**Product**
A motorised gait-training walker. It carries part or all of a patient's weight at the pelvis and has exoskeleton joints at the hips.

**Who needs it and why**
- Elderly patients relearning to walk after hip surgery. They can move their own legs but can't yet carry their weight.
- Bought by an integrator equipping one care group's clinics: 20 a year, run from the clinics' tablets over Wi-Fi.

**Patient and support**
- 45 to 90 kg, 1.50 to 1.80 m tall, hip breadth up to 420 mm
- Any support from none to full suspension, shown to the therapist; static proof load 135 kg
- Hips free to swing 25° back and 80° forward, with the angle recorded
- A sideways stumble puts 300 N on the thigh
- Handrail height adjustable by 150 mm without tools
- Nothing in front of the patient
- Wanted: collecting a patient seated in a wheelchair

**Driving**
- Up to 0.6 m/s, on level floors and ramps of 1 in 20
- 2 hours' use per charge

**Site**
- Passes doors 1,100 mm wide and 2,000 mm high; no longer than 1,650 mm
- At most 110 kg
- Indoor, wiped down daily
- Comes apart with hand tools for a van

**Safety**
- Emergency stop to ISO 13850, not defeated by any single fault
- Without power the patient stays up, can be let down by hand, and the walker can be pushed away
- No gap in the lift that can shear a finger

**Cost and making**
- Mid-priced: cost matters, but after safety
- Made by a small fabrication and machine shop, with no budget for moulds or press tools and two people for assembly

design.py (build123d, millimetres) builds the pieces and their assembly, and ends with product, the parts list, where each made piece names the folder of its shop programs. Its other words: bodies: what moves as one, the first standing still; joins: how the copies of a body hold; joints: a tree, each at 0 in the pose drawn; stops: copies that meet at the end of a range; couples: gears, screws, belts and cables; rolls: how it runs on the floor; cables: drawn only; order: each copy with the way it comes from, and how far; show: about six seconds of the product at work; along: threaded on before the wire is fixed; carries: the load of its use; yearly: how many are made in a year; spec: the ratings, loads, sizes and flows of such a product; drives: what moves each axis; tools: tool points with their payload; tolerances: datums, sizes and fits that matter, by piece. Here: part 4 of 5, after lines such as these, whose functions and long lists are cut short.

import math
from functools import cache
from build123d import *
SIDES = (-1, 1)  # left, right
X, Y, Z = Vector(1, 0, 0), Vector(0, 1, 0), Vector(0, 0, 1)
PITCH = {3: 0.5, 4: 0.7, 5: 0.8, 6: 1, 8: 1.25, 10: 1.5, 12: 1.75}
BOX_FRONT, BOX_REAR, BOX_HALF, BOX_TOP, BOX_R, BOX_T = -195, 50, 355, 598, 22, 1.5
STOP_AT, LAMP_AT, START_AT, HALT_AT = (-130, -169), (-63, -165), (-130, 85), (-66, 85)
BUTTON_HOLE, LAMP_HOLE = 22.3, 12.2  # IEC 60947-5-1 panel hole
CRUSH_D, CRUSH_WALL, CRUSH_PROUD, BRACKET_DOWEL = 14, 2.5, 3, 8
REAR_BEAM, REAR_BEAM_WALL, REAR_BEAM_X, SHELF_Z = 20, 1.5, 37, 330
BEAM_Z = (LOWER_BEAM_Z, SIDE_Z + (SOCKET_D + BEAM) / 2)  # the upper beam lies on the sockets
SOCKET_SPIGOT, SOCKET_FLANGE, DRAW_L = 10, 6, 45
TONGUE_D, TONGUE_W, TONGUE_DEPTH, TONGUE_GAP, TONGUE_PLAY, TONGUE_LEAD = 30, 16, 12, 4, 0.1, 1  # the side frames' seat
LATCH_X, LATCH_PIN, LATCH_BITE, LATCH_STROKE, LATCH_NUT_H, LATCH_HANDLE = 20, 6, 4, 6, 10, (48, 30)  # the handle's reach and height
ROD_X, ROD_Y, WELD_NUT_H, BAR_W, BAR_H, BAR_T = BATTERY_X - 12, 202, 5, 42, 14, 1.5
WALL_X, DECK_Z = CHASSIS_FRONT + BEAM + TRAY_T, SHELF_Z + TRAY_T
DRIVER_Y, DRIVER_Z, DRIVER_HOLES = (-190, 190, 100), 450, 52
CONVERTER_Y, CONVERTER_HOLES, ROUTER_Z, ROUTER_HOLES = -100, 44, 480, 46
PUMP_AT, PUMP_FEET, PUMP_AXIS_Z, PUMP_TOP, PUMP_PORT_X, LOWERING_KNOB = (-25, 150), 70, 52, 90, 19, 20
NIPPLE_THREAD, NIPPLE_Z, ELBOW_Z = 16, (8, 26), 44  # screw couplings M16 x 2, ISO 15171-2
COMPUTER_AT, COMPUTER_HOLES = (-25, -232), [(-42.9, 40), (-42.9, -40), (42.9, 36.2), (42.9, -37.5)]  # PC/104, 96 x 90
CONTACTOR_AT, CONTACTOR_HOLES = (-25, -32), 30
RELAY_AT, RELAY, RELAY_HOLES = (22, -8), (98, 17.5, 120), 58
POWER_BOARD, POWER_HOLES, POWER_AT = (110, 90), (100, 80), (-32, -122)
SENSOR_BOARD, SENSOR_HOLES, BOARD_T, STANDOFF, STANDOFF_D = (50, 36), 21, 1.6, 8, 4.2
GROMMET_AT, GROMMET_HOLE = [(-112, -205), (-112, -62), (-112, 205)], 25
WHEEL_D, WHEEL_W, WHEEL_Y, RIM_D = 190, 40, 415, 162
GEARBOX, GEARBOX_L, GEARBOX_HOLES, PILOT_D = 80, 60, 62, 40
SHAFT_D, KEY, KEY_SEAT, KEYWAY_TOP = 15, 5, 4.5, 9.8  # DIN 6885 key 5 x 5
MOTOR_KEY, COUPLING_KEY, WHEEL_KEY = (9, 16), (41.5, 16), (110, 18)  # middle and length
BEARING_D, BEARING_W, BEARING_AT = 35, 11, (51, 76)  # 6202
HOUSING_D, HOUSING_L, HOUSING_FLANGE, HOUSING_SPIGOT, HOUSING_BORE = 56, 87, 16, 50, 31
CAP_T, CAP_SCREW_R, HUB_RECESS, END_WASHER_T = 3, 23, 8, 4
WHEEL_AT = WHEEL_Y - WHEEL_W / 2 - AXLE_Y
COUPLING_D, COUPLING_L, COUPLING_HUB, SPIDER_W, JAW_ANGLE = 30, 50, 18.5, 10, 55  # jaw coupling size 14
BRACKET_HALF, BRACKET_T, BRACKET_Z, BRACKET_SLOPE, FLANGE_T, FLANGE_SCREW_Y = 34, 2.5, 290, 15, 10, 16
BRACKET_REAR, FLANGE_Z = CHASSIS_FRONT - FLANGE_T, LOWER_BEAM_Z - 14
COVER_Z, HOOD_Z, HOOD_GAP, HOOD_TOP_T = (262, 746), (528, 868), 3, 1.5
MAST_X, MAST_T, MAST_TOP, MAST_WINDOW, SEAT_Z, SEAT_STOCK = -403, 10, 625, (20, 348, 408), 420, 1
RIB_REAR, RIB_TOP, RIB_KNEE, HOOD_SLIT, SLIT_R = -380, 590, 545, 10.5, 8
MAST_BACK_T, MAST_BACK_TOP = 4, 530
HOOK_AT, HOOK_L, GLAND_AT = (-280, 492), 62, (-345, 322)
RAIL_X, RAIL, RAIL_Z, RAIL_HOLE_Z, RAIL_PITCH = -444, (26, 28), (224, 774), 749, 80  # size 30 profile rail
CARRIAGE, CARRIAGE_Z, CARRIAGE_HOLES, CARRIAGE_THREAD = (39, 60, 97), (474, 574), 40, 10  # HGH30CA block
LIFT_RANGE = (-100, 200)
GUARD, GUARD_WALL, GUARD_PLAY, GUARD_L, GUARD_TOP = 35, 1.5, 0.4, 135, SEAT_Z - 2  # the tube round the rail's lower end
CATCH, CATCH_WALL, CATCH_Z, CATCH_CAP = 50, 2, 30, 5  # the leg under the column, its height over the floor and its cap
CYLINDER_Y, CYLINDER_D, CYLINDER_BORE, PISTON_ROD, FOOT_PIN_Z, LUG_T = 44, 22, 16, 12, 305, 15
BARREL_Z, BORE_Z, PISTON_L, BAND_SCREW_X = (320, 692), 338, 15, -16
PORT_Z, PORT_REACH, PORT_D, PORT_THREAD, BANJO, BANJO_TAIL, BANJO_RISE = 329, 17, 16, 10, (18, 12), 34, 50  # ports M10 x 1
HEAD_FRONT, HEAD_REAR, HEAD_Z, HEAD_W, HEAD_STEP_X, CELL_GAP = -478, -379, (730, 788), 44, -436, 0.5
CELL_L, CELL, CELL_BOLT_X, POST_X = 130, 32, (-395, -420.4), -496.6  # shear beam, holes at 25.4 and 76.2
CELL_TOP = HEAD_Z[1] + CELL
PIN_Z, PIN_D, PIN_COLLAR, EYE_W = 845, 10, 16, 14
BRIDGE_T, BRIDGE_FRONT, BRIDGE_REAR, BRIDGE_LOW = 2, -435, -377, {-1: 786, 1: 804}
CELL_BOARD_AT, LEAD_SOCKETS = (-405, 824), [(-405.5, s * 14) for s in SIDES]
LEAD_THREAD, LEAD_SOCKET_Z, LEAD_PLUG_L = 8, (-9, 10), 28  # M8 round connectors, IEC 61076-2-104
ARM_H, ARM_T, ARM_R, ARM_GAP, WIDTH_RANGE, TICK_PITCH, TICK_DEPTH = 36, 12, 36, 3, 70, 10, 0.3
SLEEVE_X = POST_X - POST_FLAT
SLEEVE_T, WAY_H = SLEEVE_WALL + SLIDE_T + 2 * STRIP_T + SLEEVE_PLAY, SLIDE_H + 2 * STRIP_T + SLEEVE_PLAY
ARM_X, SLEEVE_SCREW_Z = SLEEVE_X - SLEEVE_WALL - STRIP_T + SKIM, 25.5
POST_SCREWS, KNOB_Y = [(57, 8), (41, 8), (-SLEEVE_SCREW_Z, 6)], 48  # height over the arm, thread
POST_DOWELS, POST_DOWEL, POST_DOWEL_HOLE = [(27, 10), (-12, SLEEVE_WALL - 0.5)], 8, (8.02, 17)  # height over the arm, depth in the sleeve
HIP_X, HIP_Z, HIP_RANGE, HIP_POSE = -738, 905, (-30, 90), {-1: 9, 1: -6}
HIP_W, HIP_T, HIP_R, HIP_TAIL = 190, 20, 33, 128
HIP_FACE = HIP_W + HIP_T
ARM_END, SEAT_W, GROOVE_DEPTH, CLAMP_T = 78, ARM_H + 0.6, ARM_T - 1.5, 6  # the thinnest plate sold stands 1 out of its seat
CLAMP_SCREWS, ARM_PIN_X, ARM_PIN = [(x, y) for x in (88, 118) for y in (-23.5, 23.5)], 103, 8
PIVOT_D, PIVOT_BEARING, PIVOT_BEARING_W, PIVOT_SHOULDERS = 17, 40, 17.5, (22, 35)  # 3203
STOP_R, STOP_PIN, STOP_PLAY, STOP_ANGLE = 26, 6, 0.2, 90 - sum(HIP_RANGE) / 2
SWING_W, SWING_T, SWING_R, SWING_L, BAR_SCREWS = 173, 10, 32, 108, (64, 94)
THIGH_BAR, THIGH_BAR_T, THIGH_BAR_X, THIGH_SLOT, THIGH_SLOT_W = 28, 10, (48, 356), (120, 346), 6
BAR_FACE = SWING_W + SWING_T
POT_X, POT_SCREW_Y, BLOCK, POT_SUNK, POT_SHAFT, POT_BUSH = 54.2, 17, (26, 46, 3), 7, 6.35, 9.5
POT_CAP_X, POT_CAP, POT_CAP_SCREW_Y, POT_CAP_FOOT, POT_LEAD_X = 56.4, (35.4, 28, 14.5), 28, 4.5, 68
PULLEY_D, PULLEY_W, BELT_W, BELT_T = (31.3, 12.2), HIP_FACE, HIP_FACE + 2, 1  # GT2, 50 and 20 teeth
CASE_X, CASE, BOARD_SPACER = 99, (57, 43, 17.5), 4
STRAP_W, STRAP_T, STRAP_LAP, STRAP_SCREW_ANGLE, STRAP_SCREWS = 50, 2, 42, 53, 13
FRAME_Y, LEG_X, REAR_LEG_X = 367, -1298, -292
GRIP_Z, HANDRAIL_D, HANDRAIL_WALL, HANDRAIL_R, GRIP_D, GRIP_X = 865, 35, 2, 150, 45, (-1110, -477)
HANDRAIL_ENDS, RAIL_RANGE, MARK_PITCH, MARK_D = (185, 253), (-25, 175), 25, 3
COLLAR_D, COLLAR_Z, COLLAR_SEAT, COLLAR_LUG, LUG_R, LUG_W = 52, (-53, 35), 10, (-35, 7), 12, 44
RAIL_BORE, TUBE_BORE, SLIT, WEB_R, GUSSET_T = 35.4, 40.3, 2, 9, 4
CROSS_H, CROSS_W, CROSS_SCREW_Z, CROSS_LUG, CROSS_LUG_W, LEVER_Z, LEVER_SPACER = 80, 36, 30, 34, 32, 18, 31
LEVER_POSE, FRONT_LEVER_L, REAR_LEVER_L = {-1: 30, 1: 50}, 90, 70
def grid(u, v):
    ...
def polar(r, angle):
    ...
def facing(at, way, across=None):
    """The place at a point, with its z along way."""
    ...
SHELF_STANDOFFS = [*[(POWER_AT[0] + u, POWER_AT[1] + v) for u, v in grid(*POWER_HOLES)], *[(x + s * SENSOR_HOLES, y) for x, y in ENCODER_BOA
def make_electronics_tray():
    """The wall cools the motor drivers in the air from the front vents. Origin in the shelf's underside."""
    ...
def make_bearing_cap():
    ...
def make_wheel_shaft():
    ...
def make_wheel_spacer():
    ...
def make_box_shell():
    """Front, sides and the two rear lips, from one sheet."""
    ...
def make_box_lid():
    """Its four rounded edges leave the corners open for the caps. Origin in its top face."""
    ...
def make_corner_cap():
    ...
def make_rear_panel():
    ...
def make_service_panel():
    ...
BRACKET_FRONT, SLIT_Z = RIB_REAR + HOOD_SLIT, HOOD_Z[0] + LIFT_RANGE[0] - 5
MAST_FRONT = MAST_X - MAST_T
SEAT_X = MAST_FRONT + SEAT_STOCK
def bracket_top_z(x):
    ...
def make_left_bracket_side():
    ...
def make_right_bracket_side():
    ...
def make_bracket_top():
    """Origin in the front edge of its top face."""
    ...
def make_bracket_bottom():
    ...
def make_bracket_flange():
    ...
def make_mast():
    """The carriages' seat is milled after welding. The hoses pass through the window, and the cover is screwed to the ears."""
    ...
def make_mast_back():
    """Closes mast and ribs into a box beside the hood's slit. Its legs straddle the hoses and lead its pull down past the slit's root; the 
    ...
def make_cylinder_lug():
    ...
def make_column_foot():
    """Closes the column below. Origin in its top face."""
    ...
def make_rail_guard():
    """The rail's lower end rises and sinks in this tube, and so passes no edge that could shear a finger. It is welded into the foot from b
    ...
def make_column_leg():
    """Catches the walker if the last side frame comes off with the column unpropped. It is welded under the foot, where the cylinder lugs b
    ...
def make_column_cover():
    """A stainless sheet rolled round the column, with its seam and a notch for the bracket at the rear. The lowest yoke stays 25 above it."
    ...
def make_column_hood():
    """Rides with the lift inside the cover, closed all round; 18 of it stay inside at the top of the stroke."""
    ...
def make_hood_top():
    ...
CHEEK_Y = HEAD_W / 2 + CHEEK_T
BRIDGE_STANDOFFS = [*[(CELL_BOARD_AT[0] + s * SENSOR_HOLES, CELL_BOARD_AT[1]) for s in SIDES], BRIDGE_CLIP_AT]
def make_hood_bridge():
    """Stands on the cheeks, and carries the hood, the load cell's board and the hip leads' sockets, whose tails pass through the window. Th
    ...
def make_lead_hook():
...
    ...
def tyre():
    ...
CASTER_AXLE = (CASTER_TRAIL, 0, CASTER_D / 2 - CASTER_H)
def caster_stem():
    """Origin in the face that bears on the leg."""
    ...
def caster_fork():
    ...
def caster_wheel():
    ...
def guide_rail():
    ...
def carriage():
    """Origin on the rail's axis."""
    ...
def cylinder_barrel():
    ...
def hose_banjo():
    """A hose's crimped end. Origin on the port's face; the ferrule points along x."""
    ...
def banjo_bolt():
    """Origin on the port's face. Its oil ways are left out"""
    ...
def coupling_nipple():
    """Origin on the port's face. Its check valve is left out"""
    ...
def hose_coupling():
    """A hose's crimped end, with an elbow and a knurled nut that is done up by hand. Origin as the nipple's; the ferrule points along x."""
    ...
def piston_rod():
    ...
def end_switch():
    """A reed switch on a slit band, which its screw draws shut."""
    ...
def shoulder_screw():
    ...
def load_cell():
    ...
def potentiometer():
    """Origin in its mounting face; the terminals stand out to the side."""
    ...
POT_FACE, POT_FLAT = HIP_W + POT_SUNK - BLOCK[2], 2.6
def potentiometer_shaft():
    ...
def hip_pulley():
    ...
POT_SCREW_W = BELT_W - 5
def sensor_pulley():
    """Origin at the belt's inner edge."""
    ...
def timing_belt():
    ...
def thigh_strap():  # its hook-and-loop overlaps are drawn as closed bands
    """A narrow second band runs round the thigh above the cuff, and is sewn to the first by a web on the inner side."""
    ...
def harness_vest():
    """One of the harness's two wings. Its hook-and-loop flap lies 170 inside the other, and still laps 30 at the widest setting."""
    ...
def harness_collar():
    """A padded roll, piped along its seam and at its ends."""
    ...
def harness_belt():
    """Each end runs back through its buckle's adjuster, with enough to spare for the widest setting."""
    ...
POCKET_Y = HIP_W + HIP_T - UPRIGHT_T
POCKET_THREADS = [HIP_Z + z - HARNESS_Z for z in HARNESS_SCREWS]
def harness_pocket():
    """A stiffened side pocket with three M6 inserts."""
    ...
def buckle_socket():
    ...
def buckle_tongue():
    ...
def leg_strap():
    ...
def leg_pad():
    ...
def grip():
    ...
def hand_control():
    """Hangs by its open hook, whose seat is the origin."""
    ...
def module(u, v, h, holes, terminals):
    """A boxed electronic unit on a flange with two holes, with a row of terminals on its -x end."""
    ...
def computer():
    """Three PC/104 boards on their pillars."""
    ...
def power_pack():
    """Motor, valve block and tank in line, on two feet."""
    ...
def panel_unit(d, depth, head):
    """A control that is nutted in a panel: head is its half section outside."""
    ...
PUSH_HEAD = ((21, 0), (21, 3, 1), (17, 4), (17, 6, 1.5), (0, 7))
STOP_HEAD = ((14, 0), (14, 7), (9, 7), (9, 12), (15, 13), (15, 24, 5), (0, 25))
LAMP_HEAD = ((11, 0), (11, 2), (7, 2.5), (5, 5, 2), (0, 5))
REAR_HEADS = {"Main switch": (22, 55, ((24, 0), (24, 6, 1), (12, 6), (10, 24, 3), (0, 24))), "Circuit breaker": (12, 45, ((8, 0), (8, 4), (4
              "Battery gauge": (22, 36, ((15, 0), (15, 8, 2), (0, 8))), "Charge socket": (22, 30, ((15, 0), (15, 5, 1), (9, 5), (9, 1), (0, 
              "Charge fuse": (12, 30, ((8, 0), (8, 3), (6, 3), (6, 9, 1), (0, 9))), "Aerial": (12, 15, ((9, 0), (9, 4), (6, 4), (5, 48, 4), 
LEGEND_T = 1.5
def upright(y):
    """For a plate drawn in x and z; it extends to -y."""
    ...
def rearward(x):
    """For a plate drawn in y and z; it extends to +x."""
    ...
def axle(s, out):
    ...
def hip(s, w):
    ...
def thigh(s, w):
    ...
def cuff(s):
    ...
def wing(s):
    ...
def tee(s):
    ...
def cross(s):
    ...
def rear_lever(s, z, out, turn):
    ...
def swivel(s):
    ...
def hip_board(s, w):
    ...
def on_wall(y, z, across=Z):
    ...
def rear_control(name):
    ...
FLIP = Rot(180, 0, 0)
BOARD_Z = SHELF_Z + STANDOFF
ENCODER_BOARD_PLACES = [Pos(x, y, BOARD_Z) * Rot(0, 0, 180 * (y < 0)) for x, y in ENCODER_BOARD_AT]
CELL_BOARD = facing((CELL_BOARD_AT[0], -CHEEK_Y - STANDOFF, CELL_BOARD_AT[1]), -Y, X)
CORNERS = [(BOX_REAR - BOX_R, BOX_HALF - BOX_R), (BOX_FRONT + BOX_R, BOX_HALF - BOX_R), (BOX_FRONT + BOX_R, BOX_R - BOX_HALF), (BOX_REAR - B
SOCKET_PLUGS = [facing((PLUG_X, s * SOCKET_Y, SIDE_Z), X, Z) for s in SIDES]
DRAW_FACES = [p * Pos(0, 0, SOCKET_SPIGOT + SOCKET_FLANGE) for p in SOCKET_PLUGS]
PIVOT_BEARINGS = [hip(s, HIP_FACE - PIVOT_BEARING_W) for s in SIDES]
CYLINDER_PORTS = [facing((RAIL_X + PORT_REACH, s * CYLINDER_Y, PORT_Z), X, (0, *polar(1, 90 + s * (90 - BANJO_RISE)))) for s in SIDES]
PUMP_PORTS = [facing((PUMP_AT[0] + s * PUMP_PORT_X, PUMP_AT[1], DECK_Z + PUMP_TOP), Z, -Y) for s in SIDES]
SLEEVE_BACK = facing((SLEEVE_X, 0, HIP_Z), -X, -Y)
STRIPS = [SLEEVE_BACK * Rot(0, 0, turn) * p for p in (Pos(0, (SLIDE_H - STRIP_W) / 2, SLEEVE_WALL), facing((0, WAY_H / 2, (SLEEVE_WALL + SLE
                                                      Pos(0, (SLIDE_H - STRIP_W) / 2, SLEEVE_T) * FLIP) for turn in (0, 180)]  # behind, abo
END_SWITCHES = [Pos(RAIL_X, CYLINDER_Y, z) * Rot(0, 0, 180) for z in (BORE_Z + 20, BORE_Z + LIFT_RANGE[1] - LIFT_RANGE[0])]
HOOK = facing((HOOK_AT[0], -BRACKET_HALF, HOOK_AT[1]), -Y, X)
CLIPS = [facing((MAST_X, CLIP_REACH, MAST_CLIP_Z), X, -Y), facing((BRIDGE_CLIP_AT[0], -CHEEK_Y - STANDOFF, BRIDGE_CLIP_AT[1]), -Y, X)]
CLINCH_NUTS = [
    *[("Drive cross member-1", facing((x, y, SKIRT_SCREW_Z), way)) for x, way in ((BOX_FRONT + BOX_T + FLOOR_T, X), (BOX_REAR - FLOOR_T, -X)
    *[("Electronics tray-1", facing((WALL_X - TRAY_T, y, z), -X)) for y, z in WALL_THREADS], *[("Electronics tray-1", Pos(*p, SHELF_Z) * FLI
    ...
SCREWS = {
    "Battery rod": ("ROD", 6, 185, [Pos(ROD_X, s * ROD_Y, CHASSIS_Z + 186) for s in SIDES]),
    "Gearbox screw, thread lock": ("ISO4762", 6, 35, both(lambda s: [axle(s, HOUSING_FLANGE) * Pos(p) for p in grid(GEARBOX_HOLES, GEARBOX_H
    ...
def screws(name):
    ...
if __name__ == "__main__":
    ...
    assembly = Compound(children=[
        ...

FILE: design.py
        *[axle(s, z) * bearing_ring(22, BEARING_D, BEARING_W) for s in SIDES for z in BEARING_AT],  # Wheel bearing outer ring
        *[axle(s, z) * bearing_ring(SHAFT_D, 21.4, BEARING_W) for s in SIDES for z in BEARING_AT],  # Wheel bearing inner ring
        *[axle(s, 0) * make_wheel_shaft() for s in SIDES],  # Wheel shaft
        *[axle(s, HOUSING_L) * make_bearing_cap() for s in SIDES],  # Bearing cap
        *screws("Bearing cap screw, thread lock"),  # Bearing cap screw, thread lock
        *screws("Gearbox screw, thread lock"),  # Gearbox screw, thread lock
        *[axle(s, HOUSING_L) * make_wheel_spacer() for s in SIDES],  # Wheel spacer
        *[axle(s, WHEEL_AT) * wheel_centre() for s in SIDES],  # Drive wheel
        *[axle(s, WHEEL_AT) * tyre() for s in SIDES],  # Tyre
        *[axle(s, WHEEL_AT + WHEEL_W - HUB_RECESS) * ring(6.4, 24, END_WASHER_T) for s in SIDES],  # Wheel washer
        *screws("Wheel screw, thread lock"),  # Wheel screw, thread lock

        Pos(0, 0, SHELF_Z) * make_electronics_tray(),  # Electronics tray-1
        *[Pos(*p, SHELF_Z) * grommet() for p in GROMMET_AT],  # Tray grommet
        *[p * ring(3, STANDOFF_D, STANDOFF) for p in [*[Pos(*q, SHELF_Z) for q in SHELF_STANDOFFS], *[facing((x, -CHEEK_Y, z), -Y) for x, z in BRIDGE_STANDOFFS]]],  # Standoff
        *[on_wall(y, DRIVER_Z) * module(92, 75, 24, DRIVER_HOLES, True) for y in DRIVER_Y],  # Motor driver
        on_wall(CONVERTER_Y, DRIVER_Z) * module(76, 51, 25, CONVERTER_HOLES, True),  # Logic supply-1
        on_wall(0, ROUTER_Z, Y) * module(80, 60, 26, ROUTER_HOLES, False),  # Router-1
        Pos(*CONTACTOR_AT, DECK_Z) * module(46, 44, 58, CONTACTOR_HOLES, True),  # Contactor-1
        Pos(*RELAY_AT, DECK_Z) * Rot(0, 0, 90) * module(*RELAY, RELAY_HOLES, False),  # Safety relay-1
        Pos(*COMPUTER_AT, DECK_Z) * computer(),  # Computer-1
        Pos(*PUMP_AT, DECK_Z) * power_pack(),  # Hydraulic pump-1
        *[p * coupling_nipple() for p in PUMP_PORTS],  # Coupling nipple
        *[p * hose_coupling() for p in PUMP_PORTS],  # Hose coupling
        Pos(*POWER_AT, BOARD_Z) * make_power_board(),  # Power board-1
        *[p * make_sensor_board() for p in [*ENCODER_BOARD_PLACES, CELL_BOARD, *[hip_board(s, HIP_FACE + BOARD_SPACER) for s in SIDES]]],  # Sensor board
        *screws("Module screw, nylon patch"),  # Module screw, nylon patch
        *screws("Computer screw"),  # Computer screw
        *screws("Pump screw, thread lock"),  # Pump screw, thread lock
        *screws("Board screw"),  # Board screw
        *screws("Tray screw, nylon patch"),  # Tray screw, nylon patch

        Pos(0, 0, 0) * make_box_shell(),  # Box shell-1
        Pos(0, 0, BOX_TOP) * make_box_lid(),  # Box lid-1
        *[Pos(*p, BOX_TOP - BOX_R) * Rot(0, 0, 90 * k) * make_corner_cap() for k, p in enumerate(CORNERS)],  # Corner cap
        *[p * clinch_nut() for _, p in CLINCH_NUTS],  # Clinch nut
        Pos(*STOP_AT, BOX_TOP) * ring(BUTTON_HOLE, 60, LEGEND_T),  # Stop legend-1
        Pos(*STOP_AT, BOX_TOP + LEGEND_T) * panel_unit(22, 45, STOP_HEAD),  # Emergency stop button-1
        Pos(*START_AT, BOX_TOP) * panel_unit(22, 40, PUSH_HEAD),  # Start button-1
        Pos(*HALT_AT, BOX_TOP) * panel_unit(22, 40, PUSH_HEAD),  # Off button-1
        Pos(*LAMP_AT, BOX_TOP) * panel_unit(12, 30, LAMP_HEAD),  # Pilot lamp-1
        rearward(BOX_REAR) * make_rear_panel(),  # Rear panel-1
        rear_control("Main switch") * panel_unit(*REAR_HEADS["Main switch"]),  # Main switch-1
        rear_control("Circuit breaker") * panel_unit(*REAR_HEADS["Circuit breaker"]),  # Circuit breaker-1
        rear_control("Battery gauge") * panel_unit(*REAR_HEADS["Battery gauge"]),  # Battery gauge-1
        rear_control("Charge fuse") * panel_unit(*REAR_HEADS["Charge fuse"]),  # Charge fuse-1
        rear_control("Charge socket") * panel_unit(*REAR_HEADS["Charge socket"]),  # Charge socket-1
        rear_control("Aerial") * panel_unit(*REAR_HEADS["Aerial"]),  # Aerial-1
        *[p * Pos(0, 0, -BOX_T) * FLIP * nut(22, 27, 5) for p in [*[Pos(*q, BOX_TOP) for q in (STOP_AT, START_AT, HALT_AT)], *map(rear_control, ("Main switch", "Battery gauge", "Charge socket"))]],  # Button nut
        *[p * Pos(0, 0, -BOX_T) * FLIP * nut(12, 18, 6) for p in [Pos(*LAMP_AT, BOX_TOP), *map(rear_control, ("Circuit breaker", "Charge fuse", "Aerial"))]],  # Lamp nut
        rearward(BOX_REAR) * make_service_panel(),  # Service panel-1
        *screws("Skirt screw, nylon patch"),  # Skirt screw, nylon patch
        *screws("Panel screw, nylon patch"),  # Panel screw, nylon patch

        rearward(BRACKET_REAR) * make_bracket_flange(),  # Bracket flange-1
        upright(BRACKET_T - BRACKET_HALF) * make_left_bracket_side(),  # Left bracket side-1
        upright(BRACKET_HALF) * make_right_bracket_side(),  # Right bracket side-1
        Pos(BRACKET_FRONT, 0, bracket_top_z(BRACKET_FRONT)) * Rot(0, -BRACKET_SLOPE, 0) * make_bracket_top(),  # Bracket top-1
        Pos((BRACKET_REAR + MAST_X) / 2, 0, BRACKET_Z) * make_bracket_bottom(),  # Bracket bottom-1
        rearward(MAST_FRONT) * make_mast(),  # Mast-1
        rearward(RIB_REAR - MAST_BACK_T) * make_mast_back(),  # Mast back-1
        *[upright(y) * make_cylinder_lug() for y in (LUG_T - BRACKET_HALF, BRACKET_HALF)],  # Cylinder lug
        Pos(0, 0, BRACKET_Z) * make_column_foot(),  # Column foot-1
        Pos(RAIL_X, 0, GUARD_TOP - GUARD_L) * make_rail_guard(),  # Rail guard-1
        Pos(RAIL_X, 0, CATCH_Z + CATCH_CAP) * make_column_leg(),  # Column leg-1
        Pos(RAIL_X, 0, CATCH_Z + CATCH_CAP) * tube_cap(),  # Column leg cap-1
        HOOK * make_lead_hook(),  # Lead hook-1
        HOOK * Pos(0, 0, 1) * hand_control(),  # Hand control-1
        facing((GLAND_AT[0], -BRACKET_HALF, GLAND_AT[1]), -Y) * gland(12, 16.6, 22),  # Cable gland-1
        facing((GLAND_AT[0], BRACKET_T - BRACKET_HALF, GLAND_AT[1]), Y) * nut(12, 17, 5),  # Gland nut-1
        *[facing((BRACKET_REAR, 0, z), X) * dowel(BRACKET_DOWEL, 20) for z in BEAM_Z],  # Bracket dowel
        *screws("Bracket screw, thread lock"),  # Bracket screw, thread lock
        *[Pos(RAIL_X, 0, z) * carriage() for z in CARRIAGE_Z],  # Rail carriage
        *screws("Carriage screw, thread lock"),  # Carriage screw, thread lock

        Pos(RAIL_X, 0, 0) * guide_rail(),  # Guide rail-1
        Pos(RAIL_X, 0, RAIL_Z[0]) * make_rail_cap(),  # Rail cap-1
        Pos(0, 0, 0) * make_lift_head(),  # Lift head-1
        *screws("Rail screw, thread lock"),  # Rail screw, thread lock
        Pos(0, 0, HEAD_Z[1]) * load_cell(),  # Load cell-1
        *screws("Cell bolt"),  # Cell bolt
        upright(-HEAD_W / 2) * make_left_cheek(),  # Left cheek-1
        upright(CHEEK_Y) * make_right_cheek(),  # Right cheek-1
        *screws("Cheek screw, thread lock"),  # Cheek screw, thread lock
        facing((RAIL_X, 0, PIN_Z), Y) * make_cross_pin(),  # Cross pin-1
        *[facing((RAIL_X, s * CHEEK_Y, PIN_Z), s * Y) * make_pin_spacer() for s in SIDES],  # Pin spacer
        *[Pos(RAIL_X, s * CYLINDER_Y, 0) * cylinder_barrel() for s in SIDES],  # Lift cylinder
        *[Pos(RAIL_X, s * CYLINDER_Y, 0) * piston_rod() for s in SIDES],  # Piston rod
        *[p * hose_banjo() for p in CYLINDER_PORTS],  # Hose banjo
        *[p * banjo_bolt() for p in CYLINDER_PORTS],  # Rupture valve
        *[p * end_switch() for p in END_SWITCHES],  # End switch
        *screws("Band screw"),  # Band screw
        *[facing((RAIL_X, s * (BRACKET_HALF + 20), FOOT_PIN_Z), s * Y) * shoulder_screw() for s in SIDES],  # Cylinder shoulder screw
        *[facing((RAIL_X, s * PIN_END, PIN_Z), s * Y) * ring(5.3, 15, 1.2) for s in SIDES],  # Pin washer
        *screws("Pin screw, thread lock"),  # Pin screw, thread lock
        Pos(0, 0, 0) * make_hood_bridge(),  # Hood bridge-1
        *screws("Bridge screw, thread lock"),  # Bridge screw, thread lock
        Pos(POST_X, 0, CELL_TOP) * make_yoke_post(),  # Yoke post-1
        *screws("Post stud, thread lock"),  # Post stud, thread lock
        Pos(POST_X, 0, HEAD_Z[1]) * FLIP * nut(12, 18, 10.8),  # Post nut-1
        Pos(POST_X, 0, HEAD_Z[1] - 10.8) * FLIP * nut(12, 18, 6),  # Post lock nut-1
        *[p * cable_clip() for p in CLIPS],  # Cable clip
        *screws("Clip screw, nylon patch"),  # Clip screw, nylon patch
        Pos(0, 0, 0) * make_column_cover(),  # Column cover-1
        Pos(0, 0, 0) * edge_trim(False),  # Lower edge trim-1
        Pos(0, 0, 0) * edge_trim(True),  # Upper edge trim-1
        *screws("Cover screw"),  # Cover screw
        Pos(0, 0, 0) * make_column_hood(),  # Column hood-1
        Pos(0, 0, HOOD_Z[1]) * make_hood_top(),  # Hood top-1
        *[Pos(*p, HOOD_Z[1]) * lead_socket() for p in LEAD_SOCKETS],  # Hip lead socket
        *[Pos(*p, HOOD_Z[1] - BRIDGE_T) * FLIP * nut(LEAD_THREAD, 11, 2.5) for p in LEAD_SOCKETS],  # Socket nut
        *[Pos(*p, HOOD_Z[1] + LEAD_SOCKET_Z[1]) * lead_plug() for p in LEAD_SOCKETS],  # Hip lead plug
        *screws("Hood screw"),  # Hood screw

        SLEEVE_BACK * make_yoke_sleeve(),  # Yoke sleeve-1
        SLEEVE_BACK * Pos(0, 0, SLEEVE_T) * make_sleeve_plate(),  # Sleeve plate-1
        *[p * slide_strip() for p in STRIPS],  # Slide strip
        *[facing((SLEEVE_X - depth, 0, HIP_Z + z), X) * dowel(POST_DOWEL, 20) for z, depth in POST_DOWELS],  # Post dowel
        *screws("Sleeve screw, thread lock"),  # Sleeve screw, thread lock
        *screws("Upper post screw, thread lock"),  # Upper post screw, thread lock
        *screws("Lower post screw, thread lock"),  # Lower post screw, thread lock
        *[Pos(ARM_X, 0, HIP_Z) * Rot(90 - 90 * s, 0, 0) * make_yoke_arm() for s in SIDES],  # Yoke arm
        *[facing((SLEEVE_X, s * KNOB_Y, HIP_Z), X) * star_knob(8, 15, 40) for s in SIDES],  # Width clamp knob
        hip(-1, HIP_W) * make_left_hip_plate(),  # Left hip plate-1
        hip(1, HIP_W) * make_right_hip_plate(),  # Right hip plate-1
        *[hip(s, ARM_Y - ARM_T - CLAMP_T) * make_arm_clamp() for s in SIDES],  # Arm clamp
        *screws("Arm clamp screw, thread lock"),  # Arm clamp screw, thread lock
        *[hip(s, HIP_W) * Pos(ARM_PIN_X, 0) * dowel(ARM_PIN, HIP_T) for s in SIDES],  # Arm pin
        *[p * bearing_ring(24, PIVOT_BEARING, PIVOT_BEARING_W) for p in PIVOT_BEARINGS],  # Hip bearing outer ring
        *[p * bearing_ring(PIVOT_D, 23.4, PIVOT_BEARING_W) for p in PIVOT_BEARINGS],  # Hip bearing inner ring
        *[thigh(s, BAR_FACE) * make_pivot_hub() for s in SIDES],  # Pivot hub
        *[thigh(s, SWING_W) * make_swing_plate() for s in SIDES],  # Swing plate
        *[hip(s, BAR_FACE + 0.6) * Pos(polar(STOP_R, -s * STOP_ANGLE)) * dowel(STOP_PIN, 20) for s in SIDES],  # Stop pin
        *screws("Hub screw, thread lock"),  # Hub screw, thread lock
        *[thigh(s, PULLEY_W) * hip_pulley() for s in SIDES],  # Hip pulley
        *[thigh(s, BELT_W + 7) * ring(4.3, 12, 2) for s in SIDES],  # Pulley washer
        *screws("Pulley screw, thread lock"),  # Pulley screw, thread lock
        *[hip(s, POT_FACE) * Pos(POT_X, 0) * make_sensor_block() for s in SIDES],  # Sensor block
        *[hip(s, POT_FACE) * Pos(POT_X, 0) * potentiometer() for s in SIDES],  # Potentiometer
        *[hip(s, POT_FACE) * Pos(POT_X, 0) * potentiometer_shaft() for s in SIDES],  # Potentiometer shaft
        *[hip(s, HIP_W + POT_SUNK) * Pos(POT_X, 0) * nut(POT_BUSH, 12.7, 2.4) for s in SIDES],  # Bush nut
        *[hip(s, BELT_W) * Pos(POT_X, 0) * sensor_pulley() for s in SIDES],  # Sensor pulley
        *screws("Pulley set screw"),  # Pulley set screw
        *screws("Sensor block screw"),  # Sensor block screw
        *[hip(s, HIP_W) * Pos(POT_CAP_X, 0) * FLIP * make_sensor_cap() for s in SIDES],  # Sensor cap
        *screws("Sensor cap screw"),  # Sensor cap screw
        *[hip(s, BELT_W) * timing_belt() for s in SIDES],  # Timing belt
        *[hip(s, HIP_FACE) * make_hip_cover() for s in SIDES],  # Hip cover
        *screws("Hip cover screw"),  # Hip cover screw
        *[hip_board(s, HIP_FACE) * Pos(k * SENSOR_HOLES, 0) * ring(3.2, 6, BOARD_SPACER) for s in SIDES for k in SIDES],  # Board spacer
        *[hip_board(s, HIP_FACE) * make_board_case() for s in SIDES],  # Board case
        *[hip_board(s, HIP_FACE) * Pos(x, -CASE[1] / 2 - 4, TIE_Z) * cable_tie() for s in SIDES for x in TIE_POSTS],  # Cable tie
        *screws("Case screw"),  # Case screw
        *[thigh(s, BAR_FACE) * make_thigh_bar() for s in SIDES],  # Thigh bar
        *screws("Thigh bar screw, thread lock"),  # Thigh bar screw, thread lock
        *[cuff(s) * make_thigh_cuff() for s in SIDES],  # Thigh cuff
        *[p * Pos(0, 0, -THIGH_BAR_T) * insert(5, 6) for p in SCREWS["Cuff screw"][3]],  # Cuff insert
        *[p * Pos(0, 0, -STRAP_T - 0.05) * insert(4, 4) for p in SCREWS["Strap screw"][3]],  # Strap insert
        *screws("Cuff screw"),  # Cuff screw
        *[cuff(s) * thigh_strap() for s in SIDES],  # Thigh strap
        *screws("Strap screw"),  # Strap screw
        *[wing(s) * harness_vest() for s in SIDES],  # Harness vest
        *[wing(s) * harness_collar() for s in SIDES],  # Harness collar
        *[wing(s) * harness_belt() for s in SIDES],  # Harness belt
        *[wing(s) * harness_pocket() for s in SIDES],  # Harness pocket
        *[wing(s) * buckle_socket() for s in SIDES],  # Buckle socket
        *[wing(s) * buckle_tongue() for s in SIDES],  # Buckle tongue
        *[wing(s) * leg_strap() for s in SIDES],  # Harness groin strap
        *[wing(s) * leg_pad() for s in SIDES],  # Harness groin pad
        *screws("Harness screw, thread lock"),  # Harness screw, thread lock

        *[tee(s) * Rot(90 + 90 * s, 0, 0) * make_side_tube() for s in SIDES],  # Side tube
        *[p * Pos(0, 0, -TONGUE_GAP - TUBE_PLUG_L) * make_tube_plug() for p in SOCKET_PLUGS],  # Tube plug
        DRAW_FACES[0] * star_knob(10, DRAW_L, 50),  # Draw knob-1
        *screws("Draw screw, nylon patch"),  # Draw screw, nylon patch
        *[Pos(LEG_X, s * FRAME_Y, LEG_Z) * make_front_leg() for s in SIDES],  # Front leg
        *[Pos(LEG_X, s * FRAME_Y, LEG_Z) * make_leg_plug() for s in SIDES],  # Leg plug
        tee(-1) * make_left_leg_collar(),  # Left leg collar-1
        tee(1) * make_right_leg_collar(),  # Right leg collar-1
        *[tee(s) * make_tube_socket() for s in SIDES],  # Tube socket
        *[tee(s) * upright(GUSSET_T / 2) * make_leg_gusset() for s in SIDES],  # Leg gusset
        *screws("Socket pinch screw"),  # Socket pinch screw
        *[swivel(s) * caster_stem() for s in SIDES],  # Caster stem
        *[swivel(s) * caster_fork() for s in SIDES],  # Caster fork
        *[swivel(s) * facing(CASTER_AXLE, Y) * caster_wheel() for s in SIDES],  # Caster wheel
        *[cross(s) * make_rear_clamp() for s in SIDES],  # Rear clamp
        *[cross(s) * make_clamp_cap() for s in SIDES],  # Clamp cap
        *screws("Clamp cap screw"),  # Clamp cap screw
        *[Pos(LEG_X, s * FRAME_Y, 0) * make_handrail() for s in SIDES],  # Handrail
        *[facing((GRIP_X[0], s * FRAME_Y, GRIP_Z), X) * grip() for s in SIDES],  # Grip
        *[Pos(REAR_LEG_X, s * FRAME_Y, HANDRAIL_ENDS[1]) * make_rail_plug() for s in SIDES],  # Rail plug
        *screws("Rail stop screw"),  # Rail stop screw
        *[tee(s) * facing((COLLAR_LUG[0], s * LUG_W / 2, COLLAR_LUG[1]), s * Y, Rot(0, -LEVER_POSE[s], 0).x_axis.direction) * lever(40, FRONT_LEVER_L) for s in SIDES],  # Clamp lever
        *[rear_lever(s, -LEVER_Z, 0, 30) * lever(32, REAR_LEVER_L) for s in SIDES],  # Short clamp lever
        *[rear_lever(s, LEVER_Z, 0, 0) * make_lever_spacer() for s in SIDES],  # Lever spacer
        *[rear_lever(s, LEVER_Z, LEVER_SPACER, -90) * lever(63, REAR_LEVER_L) for s in SIDES],  # Long clamp lever
    ])


# ---------------------------------------------------------------- product
WHITE, CHASSIS_GREY, BLUE, ZINC = "#f4f4f2 paint", "#55565a paint", "#163f8c plastic", "zinc steel"
STEEL, S355, ALU, ALU_SHEET, STAINLESS = "mild steel S235", "structural steel S355", "aluminium 6061-T6", "aluminium 5052-H32", "stainless steel 304"
NAMES = {-1: "left", 1: "right"}

MADE = {
    "Drive cross member": (S355, CHASSIS_GREY), "Drive rib": (S355, CHASSIS_GREY), "Side plate": (S355, CHASSIS_GREY), "Chassis brace": (S355, CHASSIS_GREY),
    "Cross beam": (S355, CHASSIS_GREY), "Crush tube": (S355, CHASSIS_GREY), "Rear beam": (STEEL, CHASSIS_GREY),
    "Frame socket": (S355, CHASSIS_GREY), "Socket plug": (STEEL, CHASSIS_GREY), "Battery pan": (S355, CHASSIS_GREY), "Battery bar": (S355, ZINC),
    "Electronics tray": (ALU_SHEET, "aluminium"), "End bracket": (ALU, "aluminium"), "Bearing cap": (STAINLESS, "stainless steel"), "Wheel shaft": ("steel C45", "steel"),
    "Wheel spacer": ("stainless steel 303", "stainless steel"),
    "Box shell": (ALU_SHEET, WHITE), "Box lid": (ALU_SHEET, WHITE), "Corner cap": ("PA12", "black plastic"), "Rear panel": (ALU_SHEET, WHITE), "Service panel": (ALU_SHEET, WHITE),
    "Bracket flange": (S355, WHITE), "Left bracket side": (S355, WHITE), "Right bracket side": (S355, WHITE), "Bracket top": (STEEL, WHITE), "Bracket bottom": (STEEL, WHITE),
    "Mast": (S355, WHITE), "Mast back": (S355, WHITE), "Cylinder lug": (S355, WHITE), "Column foot": (STEEL, WHITE), "Lead hook": (STEEL, WHITE),
    "Column cover": (STAINLESS, "stainless steel"), "Column hood": (STAINLESS, "stainless steel"), "Hood top": (STAINLESS, "stainless steel"), "Hood bridge": ("steel DC01", ZINC),
    "Rail cap": ("PA12", "black plastic"), "Lift head": ("steel C45", ZINC), "Left cheek": (S355, ZINC), "Right cheek": (S355, ZINC), "Cross pin": ("alloy steel 42CrMo4", "blackened steel"),
    "Pin spacer": ("stainless steel 303", "stainless steel"), "Yoke post": ("alloy steel 42CrMo4", ZINC), "Yoke sleeve": (S355, ZINC), "Sleeve plate": (S355, ZINC), "Yoke arm": (S355, ZINC),
    "Left hip plate": (ALU, "#163f8c paint"), "Right hip plate": (ALU, "#163f8c paint"), "Arm clamp": (S355, ZINC), "Pivot hub": ("alloy steel 42CrMo4", ZINC),
    "Swing plate": (ALU, WHITE), "Thigh bar": ("aluminium 7075-T6", WHITE), "Sensor block": (ALU_SHEET, "aluminium"), "Hip cover": ("PA12", "white plastic"), "Board case": ("PA12", "white plastic"),
    "Sensor cap": ("PA12", "white plastic"), "Thigh cuff": ("PA12", "#1f5fb0 plastic"), "Side tube": (S355, WHITE), "Tube plug": (STEEL, WHITE), "Front leg": (ALU, WHITE), "Leg plug": (ALU, WHITE),
    "Left leg collar": (ALU, WHITE), "Right leg collar": (ALU, WHITE), "Tube socket": (ALU, WHITE), "Leg gusset": (ALU, WHITE), "Rear clamp": (ALU, WHITE), "Clamp cap": (ALU, WHITE),
    "Lever spacer": (ALU, "#163f8c paint"), "Handrail": (ALU, WHITE), "Rail plug": (ALU, WHITE), "Sensor board": ("FR4", "green"), "Power board": ("FR4", "green"),
    "Rail guard": (STEEL, WHITE), "Column leg": (S355, WHITE),
}


def thread(male, d, start, end, pitch=None):
    return {"male": male, "d": d, "pitch": pitch or PITCH[d], "from": list(start), "to": list(end)}


def along_z(male, d, z0, z1, pitch=None):
    return [thread(male, d, (0, 0, z0), (0, 0, z1), pitch)]


def bought(name, material, finish, grams, threads=None):
    return {"bought": name, "material": material, "finish": finish, "grams": grams, **({"threads": threads} if threads else {})}


GEAR_MOTOR = "DC gear motor 24 V 100 W, 12 N m at 60 rpm, gearbox 80 x 80 of 50:1, with suppressor, spring brake of 0.5 N m, latching hand release with switch, and encoder of 500 lines"
CYLINDER = "single-acting hydraulic cylinder, bore 16, rod 12, stroke 300, 60 bar, with stainless barrel, breather and rod eye; one of the pair with reed switches on band clips"
GUIDE = "profile rail guide size 30, rail 550 long with hole caps and two carriages, greased for life"
CASTER = "swivel caster 100 with brake and M12 stem"
WHEEL = "drive wheel 190 x 40, steel hub with keyed bore 15, with polyurethane tyre"
POT = "conductive plastic potentiometer 10 k, 340 degrees, shaft 6.35"
HARNESS_SET = "padded weight-support harness, 135 kg, in two wings with lapping flaps, adjustable belts, buckles and groin straps"
HIP_BEARING = "double-row angular contact ball bearing 3203-2RS, 17 x 40 x 17.5"  # bears a tilt of 100 N m, 300 N at the cuff
LATCH = "spring latch M12 x 1.5 with thread lock, bevelled pin 6, stroke 6, 15 N, and bent handle"
TRIM = "rubber edge trim 3 x 6 for sheet of 0.8"
BUTTON_THREAD, LAMP_THREAD = along_z(True, 22, -1, -14, 1.5), along_z(True, 12, -1, -14, 1)
BANJO_THREAD = along_z(True, PORT_THREAD, 2, -9, 1)

# A bought piece of several materials (knob, lever, wheel, battery, harness) lists the one that carries its load
BOUGHT = {
    **{name: {"bought": f"{kind} M{m}x{length}", **({"finish": "stainless steel"} if kind == "ISO7380" else {})} for name, (kind, m, length, _) in SCREWS.items()},
    "Post stud, thread lock": bought("stud M12 x 75, class 10.9", "alloy steel 42CrMo4", "blackened steel", 56, along_z(True, 12, 0, -75)),
    **{name: bought("hardened dowel pin ISO 8734, 8 m6 x 20", "bearing steel 100Cr6", "steel", 7.8) for name in ("Bracket dowel", "Arm pin", "Post dowel")},
    "Stop pin": bought("hardened dowel pin ISO 8734, 6 m6 x 20", "bearing steel 100Cr6", "steel", 4.4),
    "Weld nut": bought("hexagon weld nut DIN 929 M6", "mild steel S235", CHASSIS_GREY, 3, along_z(False, 6, 0, WELD_NUT_H)),
    "Latch nut": bought("hexagon weld nut DIN 929 M12 x 1.5", "mild steel S235", CHASSIS_GREY, 15, along_z(False, 12, 0, LATCH_NUT_H, 1.5)),
    "Frame latch": bought(LATCH, "steel", ZINC, 20, along_z(True, 12, 0, 1 - LATCH_NUT_H, 1.5)), "Frame latch pin": bought(LATCH, "stainless steel", "stainless steel", 20),
    "Rivet nut": bought("blind rivet nut M5, 7 x 11, small countersunk head", "steel", ZINC, 1.6, along_z(False, 5, -5, -11)),  # drawn without the bulge that setting raises
    "Wing nut": {"bought": "DIN315 M6"}, "Clinch nut": {"bought": "CLINCH M4"},
    "Standoff": {"bought": "STANDOFF M3x8"}, "Lamp nut": {"bought": "ISO4035 M12x1"},
    "Post nut": bought("hexagon nut M12, class 10", "steel", ZINC, 15, along_z(False, 12, 0, 10.8)),
    "Rod nut": {"bought": "ISO4032 M6"}, "Post lock nut": {"bought": "ISO4035 M12"}, "Cuff insert": {"bought": "INSERT M5x6"}, "Strap insert": {"bought": "INSERT M4x4"},
    "Cable gland": {"bought": "GLAND M12", "finish": "black plastic"},
    "Wheel bearing outer ring": {"bought": "BEARING 6202"}, "Wheel bearing inner ring": {"bought": "BEARING 6202"},
    "Hip bearing outer ring": bought(HIP_BEARING, "steel", "steel", 68), "Hip bearing inner ring": bought(HIP_BEARING, "steel", "steel", 28),
    "Key": bought("parallel key DIN 6885 A 5 x 5 x 18", "steel", "steel", 3), "Coupling key": bought("parallel key DIN 6885 A 5 x 5 x 16", "steel", "steel", 3),
    "Coupling hub": bought("jaw coupling hub size 14, 30 x 18.5, keyed bore 15", "steel", "blackened steel", 88, [thread(False, 4, (COUPLING_D / 2, 0, MOTOR_KEY[0]), (KEYWAY_TOP, 0, MOTOR_KEY[0]))]),
    "Coupling spider": bought("jaw coupling spider size 14, 64 Shore D, 16 N m, 32 N m peak", "TPU", "#2f8a4a plastic", 4),
    "Slide strip": bought("steel-backed PTFE slide strip 12 x 1, 300 long, friction 0.1 dry", "steel", "#55504a plastic", 26),
    "Lower edge trim": bought(f"{TRIM}, 450 long", "rubber EPDM", "#8a8c90 rubber", 8), "Upper edge trim": bought(f"{TRIM}, 540 long", "rubber EPDM", "#8a8c90 rubber", 9),
    "Rupture valve": bought("hose rupture valve in a banjo bolt M10 x 1, shuts at 0.6 l/min", "steel", ZINC, 20, BANJO_THREAD),
    "Hose banjo": bought("microbore hose DN3, 400 bar, 600 long, with crimped banjo end and bonded seals; filled with oil and bled with its cylinder", "steel", ZINC, 22),
    "Hose coupling": bought("self-sealing screw coupling M16 x 2 with elbow, crimped on the hose's other end", "steel", ZINC, 35, along_z(False, NIPPLE_THREAD, NIPPLE_Z[0] + 4, NIPPLE_Z[1], 2)),
    "Coupling nipple": bought("self-sealing coupling nipple M16 x 2 with sealed stud M10 x 1", "steel", ZINC, 40, along_z(True, PORT_THREAD, 0, -9, 1) + along_z(True, NIPPLE_THREAD, *NIPPLE_Z, 2)),
    "Wheel washer": bought("shaft end washer 6.4 x 24 x 4", "steel", "blackened steel", 13), "Pin washer": bought("washer ISO 7093 5.3 x 15 x 1.2", "steel", ZINC, 1.5),
    "Cylinder shoulder screw": bought("shoulder screw ISO 7379 10 x 20, M8", "steel", "blackened steel", 26, along_z(True, 8, -20, -32)),
    "Board spacer": bought("spacer 3.2 x 6 x 4", "PA6", "white plastic", 0.1),
    "Column leg cap": bought("ribbed end cap for square tube 50 x 2", "PA6", "black plastic", 18),
    "Button nut": bought("mounting nut M22 x 1.5", "PA6", "black plastic", 2, along_z(False, 22, 0, 5, 1.5)),
    "Pulley washer": bought("shaft end washer 4.3 x 12 x 2", "steel", ZINC, 1.5),
    "Gland nut": bought("gland lock nut M12 x 1.5", "PA6", "black plastic", 1, along_z(False, 12, 0, 5, 1.5)),
    "Bush nut": bought("bush nut 3/8-32", "brass", "nickel", 1, along_z(False, POT_BUSH, 0, 2.4, 0.79)),
    "Tray grommet": bought("open grommet for a 25 hole in 2.5 sheet", "rubber", "black rubber", 2),
    "Hip lead socket": bought("keyed four-pole M8 panel socket, 30 V 4 A, with a sleeved tail that ends in a JST PH plug", "brass", "nickel", 7,
                              along_z(True, LEAD_THREAD, 0, LEAD_SOCKET_Z[0], 0.5) + along_z(False, LEAD_THREAD, LEAD_SOCKET_Z[1], LEAD_SOCKET_Z[1] - 7, 1)),
    "Socket nut": bought("panel nut M8 x 0.5", "brass", "nickel", 1, along_z(False, LEAD_THREAD, 0, 2.5, 0.5)),
    "Hip lead plug": bought("keyed four-pole M8 plug, 30 V 4 A, moulded on a lead of 600 that ends in a JST PH plug", "brass", "black plastic", 8, along_z(True, LEAD_THREAD, 0, -5.5, 1)),
    "Cable clip": bought("rubber-lined P-clip for a lead of 5", "steel", ZINC, 3), "Cable tie": bought("cable tie 2.5 x 100", "PA6", "black plastic", 0.2),
    "Gear motor": bought(GEAR_MOTOR, "aluminium", "aluminium", 2600, [thread(False, 6, (*p, 0), (*p, -16)) for p in grid(GEARBOX_HOLES, GEARBOX_HOLES)]),
    "Motor brake": bought(GEAR_MOTOR, "steel", "blackened steel", 400), "Motor encoder": bought(GEAR_MOTOR, "ABS", "black plastic", 30),
    "Gear motor shaft": bought(GEAR_MOTOR, "steel", "steel", 95), "Brake release lever": bought(GEAR_MOTOR, "steel", "#b3201c paint", 30),
    "Drive wheel": bought(WHEEL, "PA6-GF30", "black plastic", 380), "Tyre": bought(WHEEL, "rubber", "#77777a rubber", 300),
    "Caster stem": bought(CASTER, "steel", ZINC, 130, along_z(True, 12, 0, 22)), "Caster fork": bought(CASTER, "PA6-GF30", "white plastic", 130),
    "Caster wheel": bought(CASTER, "PA6", "black rubber", 170),
    "Guide rail": bought(GUIDE, "steel", "steel", 2450),
    "Rail carriage": bought(GUIDE, "steel", "steel", 880, [thread(False, 8, (SEAT_X - RAIL_X, *p), (SEAT_X - RAIL_X - CARRIAGE_THREAD, *p)) for p in grid(CARRIAGE_HOLES, CARRIAGE_HOLES)]),
    "Lift cylinder": bought(CYLINDER, "stainless steel", "stainless steel", 620, [thread(False, PORT_THREAD, (PORT_REACH, 0, PORT_Z), (PORT_REACH - 12, 0, PORT_Z), 1)]),
    "Piston rod": bought(CYLINDER, "steel", "chrome", 420), "End switch": bought(CYLINDER, "zinc", "black paint", 9, [thread(False, 3, (BAND_SCREW_X, 0.5, 0), (BAND_SCREW_X, 4, 0))]),
    "Hydraulic pump": bought("hydraulic power pack 24 V 150 W, 0.5 l/min, sold filled, with relief valve sealed at 37 bar, two ports behind one check valve that the reversed pump pilots open, "
                             "lowering throttle and manual lowering knob",
                             "aluminium", "aluminium", 3300,
                             [*[thread(False, 6, (*p, 0), (*p, 12)) for p in grid(44, 2 * PUMP_FEET)], *[thread(False, PORT_THREAD, (s * PUMP_PORT_X, 0, PUMP_TOP), (s * PUMP_PORT_X, 0, PUMP_TOP - 12), 1) for s in SIDES]]),
    "Load cell": bought("shear beam load cell 1000 kg, 130 x 32 x 32", "steel", "nickel", 850),  # chosen for the overhang: 243 N m at its web and 351 at relief, of the 359 that its rating puts there
    "Potentiometer": bought(POT, "aluminium", "aluminium", 17, along_z(True, POT_BUSH, 1, 9, 0.79)), "Potentiometer shaft": bought(POT, "stainless steel", "stainless steel", 8),
    "Hip pulley": bought("timing pulley GT2, 50 teeth, D-bore 8", "aluminium", "aluminium", 17),
    "Sensor pulley": bought("timing pulley GT2, 20 teeth, bore 6.35", "aluminium", "aluminium", 5, [thread(False, 3, (8, 0, POT_SCREW_W - BELT_W), (3.2, 0, POT_SCREW_W - BELT_W))]),
    "Timing belt": bought("timing belt GT2, 2 mm pitch, 180 x 6", "rubber", "black rubber", 2),
    "Width clamp knob": bought("star knob DIN 6336, 40, with steel stud M8 x 15", "steel", "black plastic", 30, along_z(True, 8, 0, -15)),
    "Draw knob": bought("star knob DIN 6336, 50, with steel stud M10 x 45", "steel", "black plastic", 66, along_z(True, 10, 0, -DRAW_L)),
    "Clamp lever": bought("adjustable clamping lever with steel stud M8 x 40", "steel", BLUE, 70, along_z(True, 8, 0, -40)),
    "Short clamp lever": bought("adjustable clamping lever with steel stud M8 x 32", "steel", BLUE, 62, along_z(True, 8, 0, -32)),
    "Long clamp lever": bought("adjustable clamping lever with steel stud M8 x 63", "steel", BLUE, 75, along_z(True, 8, 0, -63)),
    "Grip": bought("foam grip 35 x 45 x 630", "foam", "black foam", 70),
    "Thigh strap": bought("padded hook-and-loop thigh strap with two bands, 50 and 25 wide", "webbing", "black fabric", 60),
    "Harness vest": bought(HARNESS_SET, "fabric", "#4a4a4c fabric", 290), "Harness collar": bought(HARNESS_SET, "fabric", "#6c6e72 fabric", 70),
    "Harness belt": bought(HARNESS_SET, "webbing", "#c8141e fabric", 48),
    "Harness pocket": bought(HARNESS_SET, "PA6-GF30", "#707070 fabric", 120, [thread(False, 6, (0, -POCKET_Y, z), (0, 10 - POCKET_Y, z)) for z in POCKET_THREADS]),
    "Buckle socket": bought(HARNESS_SET, "acetal (POM)", "black plastic", 25), "Buckle tongue": bought(HARNESS_SET, "acetal (POM)", "black plastic", 18),
    "Harness groin strap": bought(HARNESS_SET, "webbing", "#8a8a8c fabric", 45), "Harness groin pad": bought(HARNESS_SET, "foam", "#454547 fabric", 60),
    "Battery": bought("sealed lead battery 12 V 18 Ah", "ABS", "#303236 plastic", 5400),
    "Battery fuse": bought("maxi blade fuse 32 V 40 A in a covered holder with leads", "PA6", "black plastic", 45),
    "Battery mat": bought("self-adhesive rubber strip 70 x 2, 350 long", "rubber", "black rubber", 55),
    "Battery liner": bought("self-adhesive foam strip 18 x 3, 1000 long", "foam", "black foam", 4),
    "Motor driver": bought("DC motor driver 24 V, 10 A, 25 A peak, CANopen, with brake output, enable and limit inputs", "aluminium", "black paint", 210),
    "Logic supply": bought("DC/DC converter 24 V to 5 V, 8 A", "aluminium", "aluminium", 160),
    "Router": bought("Wi-Fi router 5 V 3 W with aerial socket", "ABS", "black plastic", 110),
    "Contactor": bought("DC contactor 40 A with mirror contact, coil 24 V 3 W", "PA6", "#c9c9c4 plastic", 220),
    "Safety relay": bought("dual-channel safety relay 24 V 2 W, with cross-short detection, monitored start, two force-guided outputs of 6 A and screw-on foot", "PA6", "#f0c419 plastic", 150),
    "Computer": bought("PC/104 computer stack 5 V 12 W with CAN and Ethernet", "FR4", "#1e6b3a plastic", 330, [thread(False, 3, (*p, 0), (*p, 8)) for p in COMPUTER_HOLES]),
    "Hand control": bought("hand control with up and down keys and hook", "ABS", "#c4c4c4 plastic", 110),
    "Stop legend": bought("emergency stop legend disc 60", "ABS", "#f0c419 plastic", 4),
    "Emergency stop button": bought("latching emergency stop button 22 mm, 24 V 6 A, two normally closed contacts with positive opening", "PA6", "#8c1212 plastic", 55, BUTTON_THREAD),
    "Start button": bought("green push button 22 mm, 24 V 6 A, normally open", "PA6", "#16391f plastic", 30, BUTTON_THREAD),
    "Off button": bought("red push button 22 mm, 24 V 6 A, normally closed", "PA6", "#a3141c plastic", 30, BUTTON_THREAD),
    "Pilot lamp": bought("pilot lamp 12 mm, 24 V 20 mA", "PC", "#8a7474 plastic", 8, LAMP_THREAD),
    "Main switch": bought("rotary main switch 22 mm, 24 V 32 A", "PA6", "black plastic", 90, BUTTON_THREAD),
    "Circuit breaker": bought("thermal circuit breaker (main fuse) 32 V 30 A", "PA6", "black plastic", 25, LAMP_THREAD),
    "Battery gauge": bought("battery gauge 22 mm, 24 V", "PC", "black plastic", 20, BUTTON_THREAD),
    "Charge fuse": bought("panel fuse holder 12 mm with fuse 5 x 20, 32 V 10 A", "PA6", "black plastic", 8, LAMP_THREAD),
    "Charge socket": bought("three-pole charge socket 22 mm, 24 V 8 A, with drive inhibit", "zinc", "nickel", 30, BUTTON_THREAD),
    "Aerial": bought("external Wi-Fi stub aerial 2.4 GHz on an M12 bulkhead connector", "ABS", "black plastic", 35, LAMP_THREAD),
}


def of(name, *numbers):
    return [f"{name}-{n}" for n in numbers]


def sided(s, *kinds):
    """The copies on one side: a name, or a name and how many each side has."""
    out = []
    for kind in kinds:
        name, each = kind if isinstance(kind, tuple) else (kind, len(SCREWS[kind][3]) // 2 if kind in SCREWS else 1)
        out += of(name, *range(1 + each * (s > 0), 1 + each * (1 + (s > 0))))
    return out


def one(s, name):
    return sided(s, name)[0]


def handed(s, name):
    return f"{NAMES[s].title()} {name}-1"


def every(*names):
    return [copy for name in names for copy in of(name, *range(1, len(SCREWS[name][3]) + 1))]


def listed(vector):
    return [round(v, 4) + 0.0 for v in vector]


def put(copies, *moves):
    """A step of the order: the moves lead from the place outward."""
    step = {"put": [copies] if isinstance(copies, str) else copies}
    if len(moves) > 1:
        return {**step, "path": [listed(m) for m in moves]}
    return {**step, "from": listed(moves[0].normalized()), "travel": round(moves[0].length, 1)} if moves else step


def along_axes(places, travel, *before):
    """Steps for copies that each come in along their own axis, those of one direction together."""
    ways = {}
    for copy, place in places.items():
        ways.setdefault(tuple(listed(place.z_axis.direction)), []).append(copy)
    return [put(batch, Vector(way) * travel, *before) for way, batch in ways.items()]


def drive_in(name, copies=None, piece=None, travel=None):
    """Steps for the screws of one kind; piece: their inserts or washers instead."""
    numbers = [int(copy.rpartition("-")[2]) for copy in copies or every(name)]
    return along_axes({f"{piece or name}-{n}": SCREWS[name][3][n - 1] for n in numbers}, travel or (8 if piece else SCREWS[name][2] + 1))


def clinched(*sheets):
    return {f"Clinch nut-{n}": place for n, (sheet, place) in enumerate(CLINCH_NUTS, 1) if sheet in sheets}


def side_screws(s, name, piece=None):
    return drive_in(name, sided(s, name), piece)


def group(name, steps, *moves, **words):
    return [{"group": name, "steps": steps}, {**put("@" + name, *moves), **words}]


# Each wing of the harness rides with its hip plate. The width is set with the buckles undone; the belts aren't drawn let out for a wider one
HARNESS_PARTS = ("Harness vest", "Harness collar", "Harness belt", "Harness pocket", "Buckle socket", "Buckle tongue", "Harness groin strap", "Harness groin pad")

BODIES = {"frame": ["Drive cross member-1"], "lift": [
    "Guide rail-1", "Rail cap-1", "Lift head-1", "Load cell-1", "Left cheek-1", "Right cheek-1", "Cross pin-1", *of("Pin spacer", 1, 2), *of("Piston rod", 1, 2), *of("Pin washer", 1, 2),
    "Hood bridge-1", *clinched("Hood bridge-1"), *of("Standoff", 9, 10, 11), "Cable clip-2", "Clip screw, nylon patch-2", "Sensor board-3", *of("Board screw", 9, 10), "Yoke post-1", "Post nut-1", "Post lock nut-1",
    "Column hood-1", "Hood top-1", *of("Hip lead socket", 1, 2), *of("Socket nut", 1, 2), *of("Hip lead plug", 1, 2), "Yoke sleeve-1", "Sleeve plate-1", *of("Post dowel", 1, 2), *of("Slide strip", *range(1, 7)),
    *every("Rail screw, thread lock", "Cell bolt", "Post stud, thread lock", "Cheek screw, thread lock", "Pin screw, thread lock", "Bridge screw, thread lock", "Hood screw",
           "Sleeve screw, thread lock", "Upper post screw, thread lock", "Lower post screw, thread lock")]}
JOINTS = [{"name": "lift", "type": "slide", "on": "frame", "moves": "lift", "at": [RAIL_X, 0, CARRIAGE_Z[1]], "axis": [0, 0, 1], "range": list(LIFT_RANGE)}]
STOPS = [{"joint": "lift", "at": end, "between": ["Piston rod-1", "Lift cylinder-1"]} for end in LIFT_RANGE]
DRIVES = [{"joint": "lift", "by": ["Lift cylinder-1", "Piston rod-1"], "rated": 1280, "peak": 1480, "speed": 20, "brake": True}]
# The lift's figures are those of both cylinders at 32 bar and at the relief valve's 37, which leaves 132 kg at the harness: under 1.5 times the rated patient.
# It sinks by its weight when the pump reverses. Its "brake" is the pump's check valve; if a hose fails, the rupture valve in each cylinder's port shuts at 50 mm/s
COUPLES, TOOLS = [], []

# Arc welds: MIG on steel, TIG on aluminium and stainless
JOINS = [
    *[[plate, member, "weld"] for plate in of("Side plate", 1, 2) for member in ("Drive cross member-1", "Drive rib-1", "Cross beam-1", "Cross beam-2", "Rear beam-1")],
    *[[piece, "Drive cross member-1", "weld"] for piece in ("Drive rib-1", "Battery pan-1", *of("Weld nut", 1, 2))],
    *[[brace, member, "weld"] for brace in of("Chassis brace", 1, 2) for member in ("Drive cross member-1", "Cross beam-1")],
    *[[f"Crush tube-{n}", f"Cross beam-{(n + 1) // 2}", "weld"] for n in range(1, 5)], *[[pin, "Bracket flange-1", "press"] for pin in of("Bracket dowel", 1, 2)],
    *[[f"Slide strip-{n}", "Yoke sleeve-1" if n < 5 else "Sleeve plate-1", "glue"] for n in range(1, 7)],  # by its steel back
    *[[pin, "Yoke sleeve-1", "press"] for pin in of("Post dowel", 1, 2)],
    *[[trim, "Column cover-1", "glue"] for trim in ("Lower edge trim-1", "Upper edge trim-1")], ["Rail cap-1", "Guide rail-1", "glue"],
    *[[strip, "Battery pan-1", "glue"] for strip in ("Battery mat-1", "Battery liner-1")], ["Box lid-1", "Box shell-1", "weld"], ["Hood top-1", "Column hood-1", "weld"],
    *[[side, other, "weld"] for side in ("Left bracket side-1", "Right bracket side-1") for other in ("Bracket flange-1", "Mast-1", "Mast back-1", "Bracket top-1", "Bracket bottom-1")],
    *[[other, "Mast-1", "weld"] for other in ("Cylinder lug-1", "Cylinder lug-2", "Column foot-1")], ["Rail guard-1", "Column foot-1", "weld"],
    *[[piece, "Column foot-1", "weld"] for piece in (*of("Cylinder lug", 1, 2), "Column leg-1")], ["Column leg cap-1", "Column leg-1", "glue"], ["Lead hook-1", "Left bracket side-1", "weld"],
    *[[cap, "Box lid-1", "glue"] for cap in of("Corner cap", 1, 2, 3, 4)], ["Hand control-1", "Lead hook-1", "rests"],
    *[[switch, "Lift cylinder-2", "clamp"] for switch in of("End switch", 1, 2)],
    *[[f"Clinch nut-{n}", sheet, "press"] for n, (sheet, _) in enumerate(CLINCH_NUTS, 1)],
    *[[f"Rivet nut-{n}", beam, "crimp"] for n, beam in enumerate((*["Cross beam-2"] * 2, *["Rear beam-1"] * 2, "Cross beam-1"), 1)],  # upset behind the wall
    *[[f"Standoff-{n}", "Electronics tray-1" if n < 9 else "Hood bridge-1", "press"] for n in range(1, 12)],
]
